**Background**

Builders of pick-and-place heads, die bonders and inspection stages need a small direct-drive axis. The product is a linear servo motor in two separate units: a moving coil unit for the machine's guided carriage and a magnet track for its base. The machine supplies guides, position scale, end buffers and servo drive. This is a middle-priced product, at 2,000 sets a year.

**Goals**

- At least 18 N continuous and 40 N for one second.
- At least 40 mm of stroke on one track section no longer than 210 mm. Further sections extend it without breaking the magnetic or fixing pattern.
- Speeds up to 2.5 m/s.
- Moving unit at most 0.35 kg, without its cables.
- Start-up position signals for the drive, and overheating protection on every phase, also when stalled.

**Constraints**

- Room: 25 mm wide, and 42 mm from base to carriage. Moving unit at most 150 mm long, without its cables.
- The guides accept 250 N of steady pull towards the base. They hold the carriage height within 0.1 mm; the two units must never touch.
- Carriage screws are M4 and enter 5 to 6 mm. Track screws are M3 socket heads (ISO 4762), fitted from above. The builder drills to our patterns.
- Drive: 330 V DC bus, 2.5 A rms continuous, 7.5 A for one second, 5 V for signals.
- Insulation: over 100 megohms at 500 V, and a 1.5 kV flash test.
- Cables are 0.5 m flying leads, clamped on the carriage within 50 mm of the unit.
- Clean air, 0 to 40 °C, no cooling flow. Surfaces are wiped with isopropanol; nothing may need grease.
- The shop has machining, grinding, laser welding, winding, electrical assembly, magnetising and resin work. Regular suppliers cover sheet metal, pressings, castings, plastics and rubber mouldings, magnets, electronics, cables and surface treatment.

**Design reasoning**

## What the numbers ask for

The drive fixes the current, so force must come from flux and turns. The carriage takes the thrust and the heat. The guides may carry 250 N of pull, which leaves iron in the moving unit open as a choice.

The load cases are 18 N continuous at 40 °C, 40 N for a second, a stall with one phase carrying the most current, and the magnets' pull, which never stops.

## Iron or no iron

| Choice | Alternative | Why it loses |
|---|---|---|
| Toothed iron core over one flat magnet row | Ironless coil blade in a U-shaped track | It has no pull and no cogging, but needs two magnet rows: 24 blocks per section instead of 12, again in every added section. The guides can take the pull. |
| Two three-tooth cores | One six-tooth core at an even 20 mm pitch | Only 2.6 mm would remain between the middle coils, too little for the 3 mm signal bundle. |
| Steel bar carrying the threads | M4 threads tapped in the core | The screws would enter between the sheets and spread them. |
| Flat wire | Round wire of equal section | Copper fills 88% of a flat wire's cell with its enamel, but 70% in square layers of round wire. |

## Poles, teeth and track length

The pole pitch is 15 mm. Three teeth at 20 mm span four poles, so neighbouring coils lie 240 electrical degrees apart and form a three-phase set. One such core gives half the force needed; three would be longer than 150 mm. I use two.

The second core sits 65 mm on, not 60. The extra 5 mm is 60 electrical degrees, the smallest step that keeps the phases aligned, with the second core's coils fed in reverse. It opens 7.6 mm between the middle coils for the signal wires.

The forcer is 132 mm long. Twelve poles make a 180 mm section and a 48 mm stroke. Ten would leave 18 mm. Fourteen, with slanted ends, would pass 210 mm. The fixing pitch of 60 mm goes three times into 180, so poles and holes both continue across a joint. Each end is 0.15 mm short for play.

## Force from a 0.6 mm gap

The magnets are 3.7 mm thick with 1.43 T remanence. Air, cover and glue add 0.9 mm, so the gap field is 1.43 × 3.7 / (3.7 + 1.05 × 0.9) = 1.14 T. An 8 × 8 mm tooth then takes 0.073 mWb.

Each phase has two coils of 112 turns. At 2.5 A the force is 2.12 × 224 × 0.073 mWb × π / 15 mm × 2.5 = 18 N. Flux entering the tooth flanks should lift this to about 20 N.

The pull would be 1.14² / 2µ₀ × 384 mm² = 199 N with every tooth wholly over a magnet. Some teeth always straddle two poles, so I design for 180 N.

## A yoke that borrows steel from its mounting

The yoke is only 4.5 mm high, to save height. Alone it would carry 0.073 mWb through 36 mm², or 2.0 T, which is saturated. The mounting bar above adds 28 mm² and brings this to 1.1 T. The bar must therefore be magnetic steel.

Two dovetails on each yoke slide sideways into the bar. The bar is 7 mm wide, so it keys fourteen of the sixteen sheets; the interlock holds the outermost one on each side. Each dovetail carries 180 / 4 = 45 N on average. They lie between the teeth, leaving full bar height over each tooth for an M4 thread. The thread is 6.5 mm deep, for screws that enter 5 to 6 mm.

## Heat and insulation

A coil has 8 layers of 14 turns of 0.85 × 0.46 mm wire. At 0.3 ohms warm, six coils give 6 × 0.3 × 2.5² = 11 W. The heat leaves through resin, cores and bar into the carriage.

In a stall one phase can carry √2 times the rms current, twice its average heat. Each phase therefore has its own thermistor, the three in series.

Aramid paper, 0.25 mm thick, parts each coil from its tooth and yoke. Two layers part the windings from the 5 V Hall board, whose three sensors sit 20 mm apart in the gaps beside the coils. A second board joins the phases in star.

## Pieces, materials and processes

| Piece | Material | Process | What it asks of the shape |
|---|---|---|---|
| Back plate | mild steel S235 | milled from bar, ground, nickel plated | straight sides, stock drills |
| Magnet, 12 | sintered NdFeB | pressed, sintered, ground, plated | plain block, one part for both poles |
| Magnet cover | stainless steel 304, 0.2 mm | laser cut, folded | inside radius above the thickness |
| Track potting | epoxy | dosed into the cover | a way out for air |
| Core, 2 | electrical steel M400-50A, 0.5 mm | stamped, interlocked, teeth painted | one outline for all sheets; 64,000 a year carry a die |
| Mounting bar | mild steel S235 | sawn, milled, blackened; pads ground after potting | straight slots, all threads from one side |
| Coil washer, 16 | aramid paper | steel-rule die | wide webs |
| Tooth sleeve, 6 | aramid paper | wound on a mandrel | even wall |
| Coil, 6 | enamelled copper | wound on its sleeve | both ends on the outside |
| Link and Hall boards | FR4 | board supplier | holes for coil ends, signal wires and thermistor leads |
| Forcer body | filled epoxy | vacuum cast, top ground | no draft, as the mould is of bolted plates |

Thermistors, earth tags, crimp ferrules, cables and the label's film are bought.

## Cables that must not pull on a joint

The jackets are cast in for 6.5 mm, each with a ferrule crimped at its end for the resin to lock. Power cores run along one side of the second yoke and signals along the other. Both bundles are tacked to the yoke's dovetails, so they cannot float onto a joint or the mould wall.

## Order of assembly

1. Glue the unmagnetised blocks on the plate. Dose resin into the upturned cover and press the plate onto it. Cure, magnetise and label.
2. Slide the cores into the bar with glue. Weld their inner ends and the earth tags to it; paint the teeth.
3. Push on the upper washers, the coils on their sleeves, then the lower washers.
4. Bring the link board in under the tags and down over the coil ends; solder.
5. Fit the wired Hall board, then the motor cable. Test while repair is possible.
6. Pot under vacuum, stand the forcer on its teeth and grind the top.

The two units are sold unjoined.

## Check against the brief

| Target | Verdict |
|---|---|
| 18 N continuous | To be tested; estimate 18 to 20 N with magnets at 20 °C. At 40 °C they give about 2% less, so the low end would miss. A field calculation must confirm the flank flux before release; failing that, the magnets must be thicker |
| 40 N for one second | To be tested; estimate 50 N. Copper warms 101 W × 1 s / 43 J/K, about 2 K |
| 40 mm stroke, section to 210 mm | Met: 48 mm; 183.4 mm over the slanted ends |
| 2.5 m/s | To be tested, as eddy currents cost force at speed; the voltage suffices: 20.3 × 2.5 / (3 × 2.5) = 6.8 V rms per phase, far below the bus |
| Moving mass 0.35 kg | Met: about 0.3 kg (copper 113 g, cores 82 g, bar 21 g, the rest mostly resin) |
| 25 × 42 mm room, 150 mm length | Met: 22 mm over the track's screw heads, 37.6 mm high, 132 mm long |
| Pull to 250 N | To be tested; estimate 180 N |
| No contact | To be tested: 0.6 − 0.1 carriage − 0.03 forcer leaves 0.47 mm for the track's own spread, which its drawing must still limit |
| M4 and M3 screws | Met: M4 threads 6.5 mm deep; M3 heads of 5.5 × 3 mm in 6.5 × 3 mm counterbores, open from above |
| Start-up signals, protection of every phase | Provided; sensor order and trip to be tested |
| Insulation | To be tested on every forcer |
| 0.5 m leads | Met: 500 mm from the resin, to be clamped within the first 50 mm |
| 40 °C without cooling flow | To be tested; the thermistors trip at 100 °C, so the winding needs better than 60 K / 11.25 W = 5.3 K/W through the carriage, and more so with iron losses. The smallest carriage that gives this must be worked out and stated to builders |
| Wiping, no grease | No grease: met, as nothing rubs. Wiping: resin, stainless steel and nickel stand it; the tooth paint and the label's print must still be specified to |
| Middle price | Not costed; parts and hours are still to be priced at 2,000 sets a year |

The weak spots come from my own choices:

- **Cogging** is the price of iron. Slanted magnets reduce it, but it must be measured.
- **The solid bar** carries alternating flux, so eddy currents will cost some force at speed and add heat. Both must be calculated at 2.5 m/s before the bar is released.
- **Resin is thin** in places, 0.8 mm between the two ferrules. A first casting should be sectioned there.
- **Cable pull-out** is untested, so the carriage clamp matters. This stays open until potted samples have been pulled.
- **Repair** ends at potting; a failed forcer is replaced whole.

design.py (build123d, millimetres) builds the pieces and their assembly, and ends with product, the parts list, where each made piece names the folder of its shop programs. Its other words: bodies: what moves as one, the first standing still; joins: how the copies of a body hold; joints: a tree, each at 0 in the pose drawn; order: each copy with the way it comes from, and how far; show: about six seconds of the product at work; stands: false if it is held, hung or bolted down; mounted: what a wall, door or bench holds; hosted: borne by the machine named in part_of; part_of: the larger machine; in_place: wound, tied or threaded where it sits; yearly: how many are made in a year; spec: the ratings, loads, sizes and flows of such a product; harnesses: wires and cables with their ends, holds and runs, cut to length; tolerances: datums, sizes and fits that matter, by piece.

FILE: design.py
"""Narrow iron-core linear servo motor: a potted forcer beside its magnet track."""
from math import radians, tan

from build123d import *


# Track: origin in the middle of the near end's lower edge; travel is along y
POLE_PITCH = 15
POLES = 12
TRACK_L = POLES * POLE_PITCH
END_PLAY = 0.15  # at each end, so that tracks lie end to end at the hole pitch
TRACK_ENDS = (END_PLAY, TRACK_L - END_PLAY)
TRACK_W = 21
PLATE_T = 5
SKEW = 10  # of the ends; the magnets slant alike, against cogging
SLANT = -tan(radians(SKEW))
FIX_FIRST, FIX_PITCH, FIX_SPAN = 28, 60, 16.5
FIX_D, CBORE_D, CBORE_DEPTH = 3.4, 6.5, 3  # for ISO 4762 M3 screws; the counterbores break through the edges
FIX_HOLES = [(side * FIX_SPAN / 2, y) for y in range(FIX_FIRST, TRACK_L, FIX_PITCH) for side in (-1, 1)]
MARK_D, MARK_AT = 3, (-FIX_SPAN / 2, 7.5)  # 90 degree dimple
COVER_W, COVER_H = 10, 4
COVER_T, COVER_R = 0.2, 0.3
COVER_LIFT = 0.3  # its legs stop short of the plate, so that it seats on the magnets
BOND = 0.05  # glue and plating under and over a magnet
MAGNET_ROOM = COVER_H - COVER_T
MAGNET_L, MAGNET_W, MAGNET_T = 13, 9, MAGNET_ROOM - 2 * BOND  # grade N52M; this length cogs little
LABEL_L, LABEL_W, LABEL_T, LABEL_AT = 36, 4.5, 0.1, (-7.8, 50)

# Forcer: origin in the middle of the near end's lower edge
BODY_L, BODY_W, BODY_H, BODY_R = 132, 21, 28, 0.4
FORCER_X, FORCER_Y = -37.5, -18.5
AIR_GAP = 0.6  # over the cover, once it hangs under the machine's carriage
TOOTH_PITCH = POLE_PITCH * 4 / 3  # three teeth span four poles; a thread stands over each tooth
FIRST_TOOTH = 12
CORE_PITCH = 3 * TOOTH_PITCH + POLE_PITCH / 3  # the second core lies 60 electrical degrees on
CORE_YS = [FIRST_TOOTH + TOOTH_PITCH + i * CORE_PITCH for i in range(2)]
TOOTH_YS = [y + i * TOOTH_PITCH for y in CORE_YS for i in (-1, 0, 1)]
STACK, TOOTH_W, TOOTH_H = 8, 8, 17  # sixteen interlocked sheets
THREAD = 4  # ISO metric M4, through the mounting bar; the carriage's screws go in 5 to 6
BAR_W = 7  # of the mounting bar, and of the square pad round each thread
BAR_H, PAD_H = 6.5, 2.5  # resin covers the bar between its pads
BAR_FROM, BAR_TO, BAR_Z = TOOTH_YS[0] - BAR_W / 2, TOOTH_YS[-1] + BAR_W / 2, BODY_H - BAR_H
FACE_STOCK = 0.2  # ground off pads and resin together, with the potted forcer standing on its teeth
YOKE_L = 2 * TOOTH_PITCH + TOOTH_W
TAIL_W, TAIL_H, TAIL_ANGLE = 13, 2, 60
TAIL_PLAY = 0.05  # their glue line
TAIL_YS = [y + side * TOOTH_PITCH / 2 for y in CORE_YS for side in (-1, 1)]
PAPER = 0.25  # slot insulation
TOOTH_PLAY, SLEEVE_R = 0.2, 0.25  # the sleeves' glue line; they pass a stack that is 0.35 too thick
BORE_W, BORE_L = STACK + 2 * TOOTH_PLAY, TOOTH_W + 2 * TOOTH_PLAY
EYE_W, EYE_L, EYE_R = BORE_W + 2 * PAPER, BORE_L + 2 * PAPER, SLEEVE_R + PAPER
WIRE = (0.85, 0.46)  # bare flat wire; enamel and bond coat add 0.04
LAYERS, LAYER_TURNS = 8, 14
BUILD = 4.25  # the layers take 4, and the rest is for their bow
COIL_H = 13.6  # a layer with its climb of one wire takes 13.35
COIL_W, COIL_L, COIL_R = EYE_W + 2 * BUILD, EYE_L + 2 * BUILD, EYE_R + BUILD
COIL_TOP = TOOTH_H - PAPER
COIL_Z = COIL_TOP - COIL_H
AMPS, PEAK_AMPS = 2.5, 7.5  # rms; the peak lasts a second
BUS_VOLTS = 330  # DC, of a 230 V servo drive, which has the fuses; the winding is tested at 1.5 kV
COIL_OHMS = 0.3  # warm
FORCE, PEAK_FORCE, PULL = 20.3, 49.7, 180  # newtons: at these currents, and the magnets' pull
SPEED = 3  # m/s
COIL_VOLTS = FORCE * SPEED / AMPS / len(TOOTH_YS)  # rms, generated at that speed
TAG_L, TAG_W, TAG_T, TAG_EYE = 12, 4, 0.8, 2.5  # its eye stands clear of the bar
TAG_X, TAG_Z = -7.25, BODY_H - PAD_H
TAG_YS = [sum(CORE_YS) / 2, TAIL_YS[3]]  # for the earth core, which is thus the longest, and the screen

# Link board: lies on the upper washers against the yokes, and joins the coils in star
LINK_T = 1.6
LINK_TOP = TOOTH_H + LINK_T
LINK_W, LINK_FROM, LINK_TO = (COIL_W - STACK) / 2, 2.5, 126.5
LINK_X = (LINK_W - COIL_W) / 2
LEAD_X, LEAD_Y, LEAD_HOLE = -7.4, 7.9, 1.2  # a coil's two ends rise outside it, at two of its corners
LEAD_Z, LEAD_ROOM = TOOTH_H - 4, 1.4  # here they leave its outer layer; the flat wire's ends are drawn round
STUB = 0.5  # a wire through a board is clipped so far beyond it
COIL_PADS = [(LEAD_X, y + side * LEAD_Y) for y in TOOTH_YS for side in (-1, 1)]
PHASE_JOINT, PHASE_OFFSET = (1.9, 3.4, 1.5), 4.5  # each wire is soldered flat on a land beside its coil's start
PHASE_PADS = [(LEAD_X, y - PHASE_OFFSET) for y in reversed(TOOTH_YS[3:])]  # U, V, W
PHASE_COILS = {"U": (0, 5), "V": (2, 4), "W": (1, 3)}  # one on each core; the second is fed in reverse
COIL_NETS = {coil: (start, f"{phase}_MID") for phase, coils in PHASE_COILS.items()
             for coil, start in zip(coils, ("STAR", phase))}  # at its start and at its end

# Hall board: under the second core's coils, with its parts in the gaps between them
HALL_FROM, HALL_TO, HALL_T, WINDOW_R = 60, 129.5, 0.8, 0.5
WINDOW_GAP = 1.85  # resin runs past three sides of a tooth; the fourth locates the board along the travel
HALL_TOP = COIL_Z - 2 * PAPER  # two washers part its 5 V circuit from the winding
HALL_Z = HALL_TOP - HALL_T
SENSOR_YS = [y + TOOTH_PITCH / 2 for y in TOOTH_YS[3:]]
CAPACITOR_X = 2.2
SENSOR_ROOM, CAPACITOR_ROOM = (2, 1.2, 0.6), (0.8, 1.7, 0.7)
SIGNAL_PITCH, SIGNAL_Y = 1.4, sum(CORE_YS) / 2  # the signal wires come down between the cores
HALL_HOLE, HALL_PAD = 0.6, 0.95  # plated holes, for these wires and the thermistors' leads
SIGNAL_PADS = [((i - 0.5) * SIGNAL_PITCH, SIGNAL_Y) for i in range(7)]  # thermistors, 0 V, 5 V, three Hall signals

# Thermistors: one glued flat on a coil of each phase (V, W, U), in series
PTC_W, PTC_T, PTC_L, PTC_X, PTC_LEAD = 3, 2, 8, -2.4, 0.4
PTC_REACH = (COIL_L + PTC_T) / 2
PTC_SIDES = {2: 1, 3: -1, 5: 1}  # the coil, and its free face along y
PTC_YS = [TOOTH_YS[coil] + side * PTC_REACH for coil, side in PTC_SIDES.items()]
PTC_PADS = [(PTC_X + side * SIGNAL_PITCH / 2, y) for y in PTC_YS for side in (1, -1)]

# Cables: flying leads that travel with the forcer. The machine's carriage clamps them within CABLE_L of the resin,
# so that they flex only in its chain, on a radius of 50 or more
MOTOR_CABLE_D, MOTOR_CABLE_X = 6, -3.8
SIGNAL_CABLE_D, SIGNAL_CABLE_X = 5, 3
CABLE_Z = 23
FLYING_L = 500
CABLE_L = 50
CABLE_GRIP = 6.5  # jacket, roughened and cast into the resin
FERRULE_L, FERRULE_WALL = 3, 0.25  # crimped on jacket and turned-back screen; the resin locks it
ROOT_Y = BODY_L - CABLE_GRIP
MOTOR_ROOT, SIGNAL_ROOT = Vector(MOTOR_CABLE_X, ROOT_Y, CABLE_Z), Vector(SIGNAL_CABLE_X, ROOT_Y, CABLE_Z)

# Their cores by net, with colour and amps. The drive earths both screens, the forcer only the motor cable's
POWER_MM2, SIGNAL_MM2, INSULATION = 0.34, 0.08, "ETFE 600 V"
POWER_CORES = {"U": ("brown", AMPS), "V": ("black", AMPS), "W": ("grey", AMPS), "PE": ("green-yellow", 0)}
SIGNAL_CORES = {"PTC4": ("pink", 0.002), "PTC1": ("blue", 0.002), "GND": ("white", 0.03), "+5V": ("brown", 0.03),
                "H1": ("green", 0.005), "H2": ("yellow", 0.005), "H3": ("grey", 0.005)}

# The stripped cores run along the second yoke, power on its left and signals on its right. They are tacked to its
# dovetails, so that none floats to the mould's wall or onto a joint
POWER_WIRE, POWER_BUNDLE = 1.2, 2.4  # across one core, and across two or three
SIGNAL_BUNDLE = 3  # seven cores in a braided glass sleeve, which the resin soaks
WIRE_BEND, SLEEVE_BEND = 4, 8
WIRE_PLAY = 0.1  # a dressed wire strays so far from its line
SWING_FROM, SWING_TO = ROOT_Y - 1.7, ROOT_Y - 4.7  # they swing out round the yoke's end
BRANCH_FROM, BRANCH_TO = 3, 4  # a single core's two corners: past its fork, and ahead of its joint
BARE, BARE_D = 1, 0.8  # the insulation stops short of a joint; across a power core's tinned strands
FAN_X, FAN_FROM, FAN_TO = SIGNAL_PADS[3][0], 15, 6  # between these heights the signal cores part
TACK_YS = (TAIL_YS[3], TAIL_YS[2])
POWER_TACKS = [Vector(-(STACK + POWER_BUNDLE) / 2, y, CABLE_Z) for y in TACK_YS]
SIGNAL_TACKS = [Vector((STACK + SIGNAL_BUNDLE) / 2, y, CABLE_Z) for y in TACK_YS]
EARTH_EYE, SCREEN_EYE = [Vector(TAG_X, y, TAG_Z + TAG_T / 2) for y in TAG_YS]
SCREEN_JOINT = MOTOR_ROOT + (-(MOTOR_CABLE_D + BARE_D) / 2 - FERRULE_WALL, BARE, 0)  # on the ferrule's flank
OFF_LAND, OFF_EYE = Vector(0, 2, 1).normalized(), Vector(0, 1, -1).normalized()  # the way a core leaves its joint

# Epoxy paste beds the bundles against the bar: it seals the jackets' mouths and leaves no crevice for air
BEAD_Z = BAR_Z - 0.2
POWER_BEAD, SCREEN_BEAD, SIGNAL_BEAD = (3.2, 43, 3.2), (4.8, 20.5, TAG_Z - BEAD_Z), (3.7, 60, 3.4)

UP, DOWN, OUT, INWARD, SIDE = [0, 0, 1], [0, 0, -1], [0, 1, 0], [0, -1, 0], [1, 0, 0]
ON_FLOOR = (Align.CENTER, Align.CENTER, Align.MIN)
FROM_END = (Align.CENTER, Align.MIN, Align.MIN)
UPRIGHT = (Align.CENTER, Align.MIN)

# Places on the track
ON_PLATE = Location((0, 0, PLATE_T))
MAGNET_PLACES = [Location((0, (i + 0.5) * POLE_PITCH, 0)) for i in range(POLES)]

# Places in the forcer
FORCER = Location((FORCER_X, FORCER_Y, 0))
CORE_PLACES = [Location((0, y, 0)) for y in CORE_YS]
BAR_PLACE = Location((0, 0, BAR_Z))
WASHER_PLACES = [*[Location((0, y, z)) for z in (COIL_TOP, COIL_Z - PAPER) for y in TOOTH_YS],
                 *[Location((0, y, HALL_TOP)) for y in TOOTH_YS[2:]]]
COIL_PLACES = [Location((0, y, COIL_Z)) for y in TOOTH_YS]
TAG_PLACES = [Location((TAG_X, y, TAG_Z)) for y in TAG_YS]
LINK_PLACE = Location((0, 0, TOOTH_H))
HALL_PLACE = Location((0, 0, HALL_Z))
PTC_PLACES = [Location((PTC_X, y, HALL_TOP)) for y in PTC_YS]
MOTOR_END, SIGNAL_END = Location(MOTOR_ROOT, (-90, 0, 0)), Location(SIGNAL_ROOT, (-90, 0, 0))


def skewed(width, start, end):
    """Corners of a strip along y whose ends slant by SKEW."""
    half = width / 2
    return [(x, y + x * SLANT) for x, y in ((-half, start), (half, start), (half, end), (-half, end))]


def wire_path(*corners, radius=WIRE_BEND):
    """The centre line of a wire, with its corners rounded."""
    with BuildLine() as path:
        FilletPolyline(*corners, radius=radius)
    return path.wire()


def swing(root, tack):
    """The way from a jacket's end round the end of the yoke."""
    return wire_path(root, (root.X, SWING_FROM, CABLE_Z), (tack.X, SWING_TO, CABLE_Z), tack)


def branch(fork, joint, out):
    """The way of a single core, as far as its insulation goes."""
    return wire_path(fork, fork - (0, BRANCH_FROM, 0), joint + out * BRANCH_TO, joint + out * BARE)


def drop(tack):
    """The way of the signal cores down between the two middle coils."""
    return wire_path(tack, (tack.X, SIGNAL_Y, CABLE_Z), *[(FAN_X, SIGNAL_Y, z) for z in (FAN_TO, HALL_TOP + BARE)],
                     radius=SLEEVE_BEND)


# Runs of wire in the resin: from, to, centre line, diameter
U_LAND, V_LAND, W_LAND = [Vector(x, y, LINK_TOP) for x, y in PHASE_PADS]
POWER_RUNS = [("strip", "U", branch(MOTOR_ROOT, U_LAND, OFF_LAND), POWER_WIRE),
              ("strip", "tack1", swing(MOTOR_ROOT, POWER_TACKS[0]), POWER_BUNDLE),
              ("tack1", "V", branch(POWER_TACKS[0], V_LAND, OFF_LAND), POWER_WIRE),
              ("tack1", "tack2", Line(*POWER_TACKS), POWER_BUNDLE),
              ("tack2", "W", branch(POWER_TACKS[1], W_LAND, OFF_LAND), POWER_WIRE),
              ("tack2", "PE", branch(POWER_TACKS[1], EARTH_EYE, OFF_EYE), POWER_WIRE)]
SIGNAL_RUNS = [("strip", "tack1", swing(SIGNAL_ROOT, SIGNAL_TACKS[0]), SIGNAL_BUNDLE),
               ("tack1", "tack2", Line(*SIGNAL_TACKS), SIGNAL_BUNDLE),
               ("tack2", "hall", drop(SIGNAL_TACKS[1]), SIGNAL_BUNDLE)]
SCREEN_RUN = ("ferrule", "tag", branch(SCREEN_JOINT - (0, BARE, 0), SCREEN_EYE, OFF_EYE), POWER_WIRE)


def make_back_plate():
    with BuildPart() as plate:
        with BuildSketch():
            Polygon(*skewed(TRACK_W, *TRACK_ENDS), align=None)
        extrude(amount=PLATE_T)
        with Locations(*[(x, y, PLATE_T) for x, y in FIX_HOLES]):
            CounterBoreHole(FIX_D / 2, CBORE_D / 2, CBORE_DEPTH)
        with Locations((*MARK_AT, PLATE_T - MARK_D / 2)):
            Cone(0, MARK_D / 2, MARK_D / 2, align=ON_FLOOR, mode=Mode.SUBTRACT)
    return plate.part


def make_magnet(thickness=MAGNET_T):
    with BuildPart() as magnet:
        with BuildSketch():
            Polygon(*skewed(MAGNET_W, -MAGNET_L / 2, MAGNET_L / 2), align=None)
        extrude(amount=thickness)
    return magnet.part


def channel_block(width, height, radius):
    """A bar as long as the track, with rounded upper edges and slanted ends."""
    with BuildPart() as block:
        with BuildSketch():
            Polygon(*skewed(width, *TRACK_ENDS), align=None)
        extrude(amount=height)
        fillet(block.edges().filter_by(Axis.Y).group_by(Axis.Z)[-1], radius)
    return block.part


def make_magnet_cover():
    outside = channel_block(COVER_W, COVER_H, COVER_R + COVER_T)
    inside = channel_block(COVER_W - 2 * COVER_T, MAGNET_ROOM, COVER_R)
    with BuildPart() as cover:
        add(outside)
        add(inside, mode=Mode.SUBTRACT)
        split(bisect_by=Plane.XY.offset(COVER_LIFT))
    return cover.part


def make_track_potting():
    room, magnet = channel_block(COVER_W - 2 * COVER_T, MAGNET_ROOM, COVER_R), make_magnet(MAGNET_ROOM)
    with BuildPart() as potting:
        add(room)
        with Locations(*MAGNET_PLACES):
            add(magnet, mode=Mode.SUBTRACT)
    return potting.part


def make_label():
    with BuildPart() as label:
        Box(LABEL_W, LABEL_L, LABEL_T, align=ON_FLOOR)
    return label.part


def dovetail(play=0):
    """Corners of a dovetail that stands on its neck, smaller than its slot by play."""
    height, slope = TAIL_H - play, tan(radians(TAIL_ANGLE))
    neck = TAIL_W / 2 - TAIL_H / slope - play
    head = neck + height / slope
    return [(-neck, 0), (neck, 0), (head, height), (-head, height)]


def make_core():
    with BuildPart() as core:
        with BuildSketch(Plane.YZ):
            with Locations((0, TOOTH_H)):
                Rectangle(YOKE_L, BAR_Z - TOOTH_H, align=UPRIGHT)
            with GridLocations(TOOTH_PITCH, 0, 3, 1):
                Rectangle(TOOTH_W, TOOTH_H, align=UPRIGHT)
            with Locations((0, BAR_Z)), GridLocations(TOOTH_PITCH, 0, 2, 1):
                Polygon(*dovetail(TAIL_PLAY), align=None)
        extrude(amount=STACK / 2, both=True)
    return core.part


def make_mounting_bar():
    with BuildPart() as bar:
        with BuildSketch(Plane.YZ):
            with Locations((BAR_FROM, 0)):
                Rectangle(BAR_TO - BAR_FROM, BAR_H - PAD_H, align=Align.MIN)
            with Locations(*[(y, 0) for y in TOOTH_YS]):
                Rectangle(BAR_W, BAR_H, align=UPRIGHT)
            with Locations(*[(y, 0) for y in TAIL_YS]):
                Polygon(*dovetail(), align=None, mode=Mode.SUBTRACT)
        extrude(amount=BAR_W / 2, both=True)
        with Locations(*[(0, y, BAR_H) for y in TOOTH_YS]):
            Hole(THREAD / 2)
    return bar.part


def make_coil_washer():
    with BuildPart() as washer:
        with BuildSketch():
            RectangleRounded(COIL_W, COIL_L, COIL_R)
            Rectangle(STACK, TOOTH_W, mode=Mode.SUBTRACT)  # the paper gives, grips the tooth and shuts the glue in
        extrude(amount=PAPER)
    return washer.part


def make_tooth_sleeve():
    with BuildPart() as sleeve:
        with BuildSketch():
            RectangleRounded(EYE_W, EYE_L, EYE_R)
            RectangleRounded(BORE_W, BORE_L, SLEEVE_R, mode=Mode.SUBTRACT)
        extrude(amount=COIL_H)
    return sleeve.part


def make_coil():
    with BuildPart() as coil:
        with BuildSketch():
            RectangleRounded(COIL_W, COIL_L, COIL_R)
            RectangleRounded(EYE_W, EYE_L, EYE_R, mode=Mode.SUBTRACT)
        extrude(amount=COIL_H)
    return coil.part


def make_link_board():
    with BuildPart() as board:
        with BuildSketch():
            with Locations((LINK_X, (LINK_FROM + LINK_TO) / 2)):
                Rectangle(LINK_W, LINK_TO - LINK_FROM)
            with Locations(*COIL_PADS):
                Circle(LEAD_HOLE / 2, mode=Mode.SUBTRACT)
        extrude(amount=LINK_T)
    return board.part


def make_hall_board():
    with BuildPart() as board:
        with BuildSketch():
            with Locations((0, (HALL_FROM + HALL_TO) / 2)):
                Rectangle(COIL_W, HALL_TO - HALL_FROM)
            with Locations(*[(0, y + WINDOW_GAP / 2) for y in TOOTH_YS[3:]]):
                RectangleRounded(STACK + 2 * WINDOW_GAP, TOOTH_W + WINDOW_GAP, WINDOW_R, mode=Mode.SUBTRACT)
            with Locations(*SIGNAL_PADS, *PTC_PADS):
                Circle(HALL_HOLE / 2, mode=Mode.SUBTRACT)
        extrude(amount=HALL_T)
    return board.part


def make_thermistor():
    with BuildPart() as sensor:
        Box(PTC_W, PTC_T, PTC_L, align=ON_FLOOR)
        fillet(sensor.edges().filter_by(Axis.Y).group_by(Axis.Z)[-1], PTC_W / 3)
        with BuildSketch(), GridLocations(SIGNAL_PITCH, 0, 2, 1):
            Circle(PTC_LEAD / 2)
        extrude(amount=-HALL_T - STUB)
    return sensor.part


def make_earth_tag():
    with BuildPart() as tag:
        with BuildSketch():
            with Locations(((TAG_L - TAG_W) / 2, 0)):
                SlotOverall(TAG_L, TAG_W)
            Circle(TAG_EYE / 2, mode=Mode.SUBTRACT)
        extrude(amount=TAG_T)
    return tag.part


def make_ferrule(cable_d):
    with BuildPart() as ferrule:
        Cylinder(cable_d / 2 + FERRULE_WALL, FERRULE_L, align=ON_FLOOR)
        Hole(cable_d / 2)
    return ferrule.part


def make_motor_ferrule():
    return make_ferrule(MOTOR_CABLE_D)


def make_signal_ferrule():
    return make_ferrule(SIGNAL_CABLE_D)


def potted_pieces():
    """The copies of each piece that the resin is cast round, at their places in the forcer."""
    pieces = {"core": (make_core(), CORE_PLACES), "bar": (make_mounting_bar(), [BAR_PLACE]),
              "washer": (make_coil_washer(), WASHER_PLACES), "sleeve": (make_tooth_sleeve(), COIL_PLACES),
              "coil": (make_coil(), COIL_PLACES), "thermistor": (make_thermistor(), PTC_PLACES),
              "link_board": (make_link_board(), [LINK_PLACE]), "hall_board": (make_hall_board(), [HALL_PLACE]),
              "motor_ferrule": (make_motor_ferrule(), [MOTOR_END]),
              "signal_ferrule": (make_signal_ferrule(), [SIGNAL_END]), "tag": (make_earth_tag(), TAG_PLACES)}
    return {name: [place * piece for place in places] for name, (piece, places) in pieces.items()}


def wiring_room():
    """The room that cable ends, wires, glue, solder joints and the Hall board's parts take in the resin."""
    left, right = SIGNAL_PADS[0][0] - HALL_PAD / 2, SIGNAL_PADS[-1][0] + HALL_PAD / 2
    with BuildPart() as room:
        for end, d in ((MOTOR_END, MOTOR_CABLE_D), (SIGNAL_END, SIGNAL_CABLE_D)):
            with Locations(end):
                Cylinder(d / 2, CABLE_GRIP, align=ON_FLOOR)
        for _, _, path, d in [*POWER_RUNS, *SIGNAL_RUNS, SCREEN_RUN]:
            with BuildSketch(Plane(path @ 0, z_dir=path % 0)):
                Circle(d / 2 + WIRE_PLAY)
            sweep(path=path)
        for side, (width, length, height) in ((-1, POWER_BEAD), (-1, SCREEN_BEAD), (1, SIGNAL_BEAD)):
            with Locations((side * (BAR_W + width) / 2, ROOT_Y - length, BEAD_Z)):
                Box(width, length, height, align=FROM_END)
        with BuildSketch(Plane.XZ.offset(-SIGNAL_Y)):  # the parted signal cores as one fan and its stem
            Polygon((left, FAN_TO), (left, HALL_TOP), (right, HALL_TOP), (right, FAN_TO), (FAN_X, FAN_FROM), align=None)
        extrude(amount=HALL_PAD / 2, both=True)
        with Locations((FAN_X, SIGNAL_Y, HALL_TOP)):
            Cylinder(SIGNAL_BUNDLE / 2 + WIRE_PLAY, BARE, align=ON_FLOOR)
        with Locations(U_LAND, V_LAND, W_LAND):
            Box(*PHASE_JOINT, align=ON_FLOOR)
        with Locations(*[(TAG_X, y, TAG_Z - BARE) for y in TAG_YS]):
            Cylinder(TAG_EYE / 2, BARE + TAG_T, align=ON_FLOOR)
        with Locations(SCREEN_JOINT):
            Box(POWER_WIRE, 2 * BARE, POWER_WIRE)
        with Locations(*[(x, y, LEAD_Z) for x, y in COIL_PADS]):  # flat against the coil's corner
            Box(LEAD_ROOM, LEAD_ROOM, LINK_TOP + STUB - LEAD_Z, rotation=(0, 0, 45), align=ON_FLOOR)
        with Locations(*[(x, y, HALL_Z - STUB) for x, y in SIGNAL_PADS + PTC_PADS]):
            Cylinder(HALL_HOLE / 2, HALL_T + STUB, align=ON_FLOOR)
        with Locations(*[(0, y, HALL_TOP) for y in SENSOR_YS]):
            Box(*SENSOR_ROOM, align=ON_FLOOR)
            with Locations((CAPACITOR_X, 0)):
                Box(*CAPACITOR_ROOM, align=ON_FLOOR)
    return room.part


def make_forcer_body():
    inside = [*potted_pieces().values(), wiring_room()]
    with BuildPart() as body:
        Box(BODY_W, BODY_L, BODY_H, align=FROM_END)
        fillet(body.edges(), BODY_R)
        for placed in inside:
            add(placed, mode=Mode.SUBTRACT)
        with BuildSketch(Plane.YZ), Locations(*[(y, BAR_Z) for y in TAIL_YS]):
            Polygon(*dovetail(), align=None)
        extrude(amount=BAR_W / 2, both=True, mode=Mode.SUBTRACT)
    return body.solids().sort_by(SortBy.VOLUME)[-1]  # the plugged threads and the glue lines take no resin


if __name__ == "__main__":
    magnet, core, thermistor, tag = make_magnet(), make_core(), make_thermistor(), make_earth_tag()
    washer, sleeve, coil = make_coil_washer(), make_tooth_sleeve(), make_coil()
    assembly = Compound(children=[
        Location((0, 0, 0)) * make_back_plate(),  # Back plate-1
        *[ON_PLATE * place * Pos(Z=BOND) * magnet for place in MAGNET_PLACES],  # Magnet
        ON_PLATE * make_magnet_cover(),  # Magnet cover-1
        ON_PLATE * make_track_potting(),  # Track potting-1
        Location((*LABEL_AT, PLATE_T)) * make_label(),  # Label-1
        *[FORCER * place * core for place in CORE_PLACES],  # Core
        FORCER * BAR_PLACE * make_mounting_bar(),  # Mounting bar-1
        *[FORCER * place * washer for place in WASHER_PLACES],  # Coil washer
        *[FORCER * place * sleeve for place in COIL_PLACES],  # Tooth sleeve
        *[FORCER * place * coil for place in COIL_PLACES],  # Coil
        FORCER * LINK_PLACE * make_link_board(),  # Link board-1
        FORCER * HALL_PLACE * make_hall_board(),  # Hall board-1
        *[FORCER * place * thermistor for place in PTC_PLACES],  # Thermistor
        *[FORCER * place * tag for place in TAG_PLACES],  # Earth tag
        FORCER * MOTOR_END * make_motor_ferrule(),  # Motor ferrule-1
        FORCER * SIGNAL_END * make_signal_ferrule(),  # Signal ferrule-1
        FORCER * make_forcer_body(),  # Forcer body-1
    ])


def copies(name, count):
    return [f"{name}-{i + 1}" for i in range(count)]


MAGNETS, CORES, BAR = copies("Magnet", POLES), copies("Core", 2), "Mounting bar-1"
SLEEVES, COILS, WASHERS = copies("Tooth sleeve", 6), copies("Coil", 6), copies("Coil washer", len(WASHER_PLACES))
THERMISTORS, TAGS, FERRULES = copies("Thermistor", 3), copies("Earth tag", 2), ["Motor ferrule-1", "Signal ferrule-1"]
POTTED = CORES + WASHERS + COILS + THERMISTORS + FERRULES + TAGS + [BAR, "Link board-1", "Hall board-1"]
STROKE = TRACK_L - BODY_L  # on one track; each further track adds its length
TRAVEL = [0, STROKE - FORCER_Y]  # from over the near end, where the next track butts on, to the far end


def spot(place):
    """A place in the forcer, in the product's frame."""
    return list(FORCER.position + place)


def solder(copy, joint, out):
    return {"on": copy, "by": "solder", "at": spot(joint), "out": list(out)}


def dressed(run, **cover):
    """A run that is bent by hand along its centre line, with a point every two millimetres."""
    start, end, path, _ = run
    steps = round(path.length / 2)
    points = [spot(path @ (i / steps)) for i in range(1, steps)]
    return {"via": [start, round(path.length, 1), *points, end], "dressed": True, **cover}


def flying_lead(ferrule, root, d, mm2, cores, tacks, runs, ends, pins):
    """A cable whose jacket is cast in and ends in its ferrule; its own cores go on, uncut, to their pins."""
    cores = [(str(n), net, *core) for n, (net, core) in enumerate(cores.items(), 1)]
    held, far = (FERRULE_L + CABLE_GRIP) / 2, CABLE_GRIP + CABLE_L
    return {
        "ends": {"drive": {"by": "open", "body": "forcer", "at": spot(root + (0, far, 0)), "out": INWARD},
                 "strip": {"on": ferrule, "drawn": ferrule, "by": "strip", "at": spot(root), "along": INWARD}, **ends},
        "holds": {"resin": {"by": "Forcer body-1", "after": "Forcer body-1", "at": spot(root + (0, held, 0)), "along": INWARD},
                  **{f"tack{n}": {"by": "glue", "on": CORES[1], "after": ferrule, "at": spot(tack), "along": INWARD}
                     for n, tack in enumerate(tacks, 1)}},
        "runs": [["drive", far - held, "resin", held, "strip"], *runs],
        "cables": [{"kind": f"{len(cores)}x{mm2} screened PUR chain cable, {FLYING_L - CABLE_L} mm more past the open end",
                    "d": d, "from": "drive", "to": "strip",
                    "cores": [[net, n, n, colour, amps] for n, net, colour, amps in cores]}],
        "wires": [[net, f"strip.{n}", pin, f"{mm2} mm2 {INSULATION} {colour}", amps]
                  for (n, net, colour, amps), pin in zip(cores, pins)]}


def coil_end(coil, side):
    """One end of a coil's own wire: stripped and tinned, it rises through its hole in the link board."""
    lead = spot((*COIL_PADS[2 * coil + side], LEAD_Z))
    size = f"{WIRE[0] * WIRE[1]:.2f} mm2 enamelled orange"
    return {"name": f"Coil {coil + 1} {('start', 'end')[side]}", "after": "Link board-1",
            "ends": {"coil": {"on": COILS[coil], "by": "lead", "at": lead, "out": UP},
                     "link": {"board": "Link board-1", "ref": f"W{coil + 1}", "out": DOWN}},
            "runs": [["coil", LINK_TOP - BARE - LEAD_Z, "link"]],
            "wires": [[COIL_NETS[coil][side], "coil.1", f"link.{side + 1}", size, AMPS]]}


HARNESSES = [
    {"name": "Motor cable", "after": FERRULES[0],
     **flying_lead(FERRULES[0], MOTOR_ROOT, MOTOR_CABLE_D, POWER_MM2, POWER_CORES, POWER_TACKS,
                   runs=[dressed(run) for run in POWER_RUNS],
                   ends={**{phase: {"board": "Link board-1", "ref": f"J{n}", "out": list(OFF_LAND)}
                            for n, phase in enumerate(PHASE_COILS, 1)}, "PE": solder(TAGS[0], EARTH_EYE, OFF_EYE)},
                   pins=[f"{net}.1" for net in POWER_CORES])},
    # Its lead is soldered to the ferrule before that is crimped, so that no heat reaches the jacket
    {"name": "Motor screen", "after": FERRULES[0],
     "ends": {"ferrule": solder(FERRULES[0], SCREEN_JOINT, INWARD), "tag": solder(TAGS[1], SCREEN_EYE, OFF_EYE)},
     "runs": [dressed(SCREEN_RUN)],
     "wires": [["PE", "ferrule.1", "tag.1", f"{POWER_MM2} mm2 {INSULATION} green-yellow"]]},
    # Soldered into the Hall board on the bench, and tested with it
    {"name": "Signal cable", "after": THERMISTORS[0],
     **flying_lead(FERRULES[1], SIGNAL_ROOT, SIGNAL_CABLE_D, SIGNAL_MM2, SIGNAL_CORES, SIGNAL_TACKS,
                   runs=[dressed(run, cover="white sleeve") for run in SIGNAL_RUNS],
                   ends={"hall": {"board": "Hall board-1", "ref": "J1", "out": UP}},
                   pins=[f"hall.{n + 1}" for n in range(len(SIGNAL_CORES))])},
    *[coil_end(coil, side) for coil in range(len(COILS)) for side in (0, 1)],
]

product = {
    "name": "Iron-core linear motor: forcer and magnet track",
    "yearly": 2000,
    "part_of": "linear stage with guides, scale, end buffers and servo drive",
    "pieces": {
        "Back plate": {"folder": "back_plate", "material": "mild steel S235", "finish": "#48453e nickel", "inside": "nickel"},
        "Magnet": {"folder": "magnet", "material": "magnet NdFeB", "finish": "nickel"},
        "Magnet cover": {"folder": "magnet_cover", "material": "stainless steel 304", "finish": "#323336 stainless steel"},
        "Track potting": {"folder": "track_potting", "material": "cast epoxy", "finish": "grey plastic"},
        "Label": {"folder": "label", "material": "polyester film", "finish": "#4f9bf0 plastic"},
        "Core": {"folder": "core", "material": "electrical steel M400-50A", "finish": "black paint"},
        "Mounting bar": {"folder": "mounting_bar", "material": "mild steel S235", "finish": "blackened steel", "inside": "steel"},
        "Coil washer": {"folder": "coil_washer", "material": "aramid paper", "finish": "#eee4c4 plastic"},
        "Tooth sleeve": {"folder": "tooth_sleeve", "material": "insulation winding", "finish": "#eee4c4 plastic"},
        "Coil": {"folder": "coil", "material": "copper winding", "finish": "copper"},
        "Link board": {"folder": "link_board", "material": "FR4", "finish": "green plastic"},
        "Hall board": {"folder": "hall_board", "material": "FR4", "finish": "green plastic"},
        "Forcer body": {"folder": "forcer_body", "material": "cast epoxy", "finish": "black plastic"},
        "Thermistor": {"bought": "PTC winding thermistor 100 C, in a 2.5 kV sleeve, flat 3 x 2 x 8", "material": "ceramic", "finish": "red plastic", "grams": 0.2},
        "Earth tag": {"bought": "weld-on solder tag 12 x 4 x 0.8, eye 2.5", "material": "steel", "finish": "nickel", "grams": 0.26},
        "Motor ferrule": {"bought": "shield crimp ferrule 6 x 3", "material": "copper, tinned", "finish": "tinned", "grams": 0.13},
        "Signal ferrule": {"bought": "shield crimp ferrule 5 x 3", "material": "copper, tinned", "finish": "tinned", "grams": 0.11},
    },
    "bodies": {"track": ["Back plate-1"], "forcer": ["Forcer body-1"] + POTTED + SLEEVES},
    "joins": [
        *[[m, other, "glue"] for m in MAGNETS for other in ("Back plate-1", "Magnet cover-1")],
        *[["Track potting-1", other, "glue"] for other in ("Back plate-1", "Magnet cover-1")],  # bonds as it cures
        ["Label-1", "Back plate-1", "glue"],
        *[[c, BAR, "weld"] for c in CORES],  # a laser seam across each yoke's inner end earths its sheets
        *[[tag, BAR, "weld"] for tag in TAGS],  # by laser
        *[[s, CORES[i // 3], "glue"] for i, s in enumerate(SLEEVES)],
        *[[c, s, "glue"] for c, s in zip(COILS, SLEEVES)],  # by the wire's own bond coat
        *[["Link board-1", w, "glue"] for w in WASHERS[:6]],
        *[["Hall board-1", w, "glue"] for w in WASHERS[12:]],
        *[[t, "Hall board-1", "solder"] for t in THERMISTORS],
        *[[t, COILS[i], "glue"] for t, i in zip(THERMISTORS, PTC_SIDES)],
        *[["Forcer body-1", c, "overmould"] for c in POTTED],  # potted under vacuum, not injected
    ],
    "joints": [{"name": "travel", "type": "slide", "on": "track", "moves": "forcer", "hosted": True,
                "at": [0, TRACK_L / 2, PLATE_T + COVER_H + AIR_GAP], "axis": OUT, "range": TRAVEL}],
    "harnesses": HARNESSES,
    "order": [
        {"put": ["Back plate-1"]},
        # The blocks are not yet magnetised; a comb jig, pinned in the fixing holes, holds them while the glue sets
        {"put": MAGNETS, "from": UP, "travel": 20},
        # Resin is dosed into the upturned cover, and the plate is pressed onto it, magnets down
        {"group": "cover", "steps": [{"put": ["Magnet cover-1"]}, {"put": ["Track potting-1"], "in_place": "poured"}]},
        {"put": ["@cover"], "from": UP, "travel": 20},
        # The cured track is magnetised in a pulse fixture, north and south up in turn from the dimple, and labelled
        {"put": ["Label-1"], "from": UP, "travel": 20},
        {"group": "forcer", "steps": [
            {"put": [BAR]},
            {"put": CORES, "from": SIDE, "travel": 20},  # their dovetails, wet with epoxy glue, set their pitch
            {"put": TAGS, "from": UP, "travel": 20},
            {"put": WASHERS[:6], "from": DOWN, "travel": 30},
            {"group": "windings", "steps": [{"put": SLEEVES}, {"put": COILS, "in_place": "wound"}]},
            {"put": ["@windings"], "from": DOWN, "travel": 30},
            *[{"put": layer, "from": DOWN, "travel": 20} for layer in (WASHERS[6:12], WASHERS[12:])],
            {"put": ["Link board-1"], "path": [[0, 0, 5], [-20, 0, 0]]},  # in under the tags, and down over the coil ends
            {"group": "sensors", "steps": [{"put": ["Hall board-1"]}, {"put": THERMISTORS, "from": UP, "travel": 15}]},
            {"put": ["@sensors"], "from": DOWN, "travel": 30},  # its cable hangs out sideways between the middle coils
            # Each ferrule comes on its cable; the mould's split end plate clamps both jackets from here until the cure
            {"put": [FERRULES[1]], "from": SIDE, "travel": 20},
            {"put": [FERRULES[0]], "from": OUT, "travel": 20},
            {"put": ["Forcer body-1"], "in_place": "poured"}]},  # once cured, its mounting face is ground
        {"put": ["@forcer"], "from": UP, "travel": 40},
    ],
    "show": [{"move": {"travel": end}, "seconds": 1} for end in TRAVEL[::-1] * 3],
    "tolerances": {"Forcer body": {"datums": [[0, BODY_L / 2, 0]],  # the ground face, from the plane of the teeth
                                   "features": [{"at": [0, BODY_L / 2, BODY_H], "place": 0.03}]}},
    "stands": False,
    "mounted": ["Back plate-1"],  # the mounting bar is held too, by the machine's moving carriage
    "spec": {
        # The volts are the servo drive's bus, and the watts the coils' heat at rated force
        "size": [None, None, BODY_H], "grams": 470, "range_c": [0, 40],
        "volts": BUS_VOLTS, "amps": AMPS, "peak_amps": PEAK_AMPS, "watts": len(COILS) * COIL_OHMS * AMPS ** 2,
        "mates": [*[[BAR, "M4", [FORCER_X, FORCER_Y + y, BODY_H], UP] for y in TOOTH_YS],
                  ["Back plate-1", f"holes {FIX_PITCH} x {FIX_SPAN}"]],
        # As mounted over one track; a direct drive, so input and output are one
        "work": [{"drive": "travel", "by": "motor", "out": "travel", "travel": STROKE, "newtons": FORCE, "rated": FORCE}],
        "loads": [*[{"on": c, "newtons": PULL / 2, "way": DOWN} for c in CORES],
                  *[{"on": c, "newtons": PEAK_FORCE / 2, "way": OUT} for c in CORES],
                  {"on": "Back plate-1", "newtons": PULL, "way": UP}],
    },
}
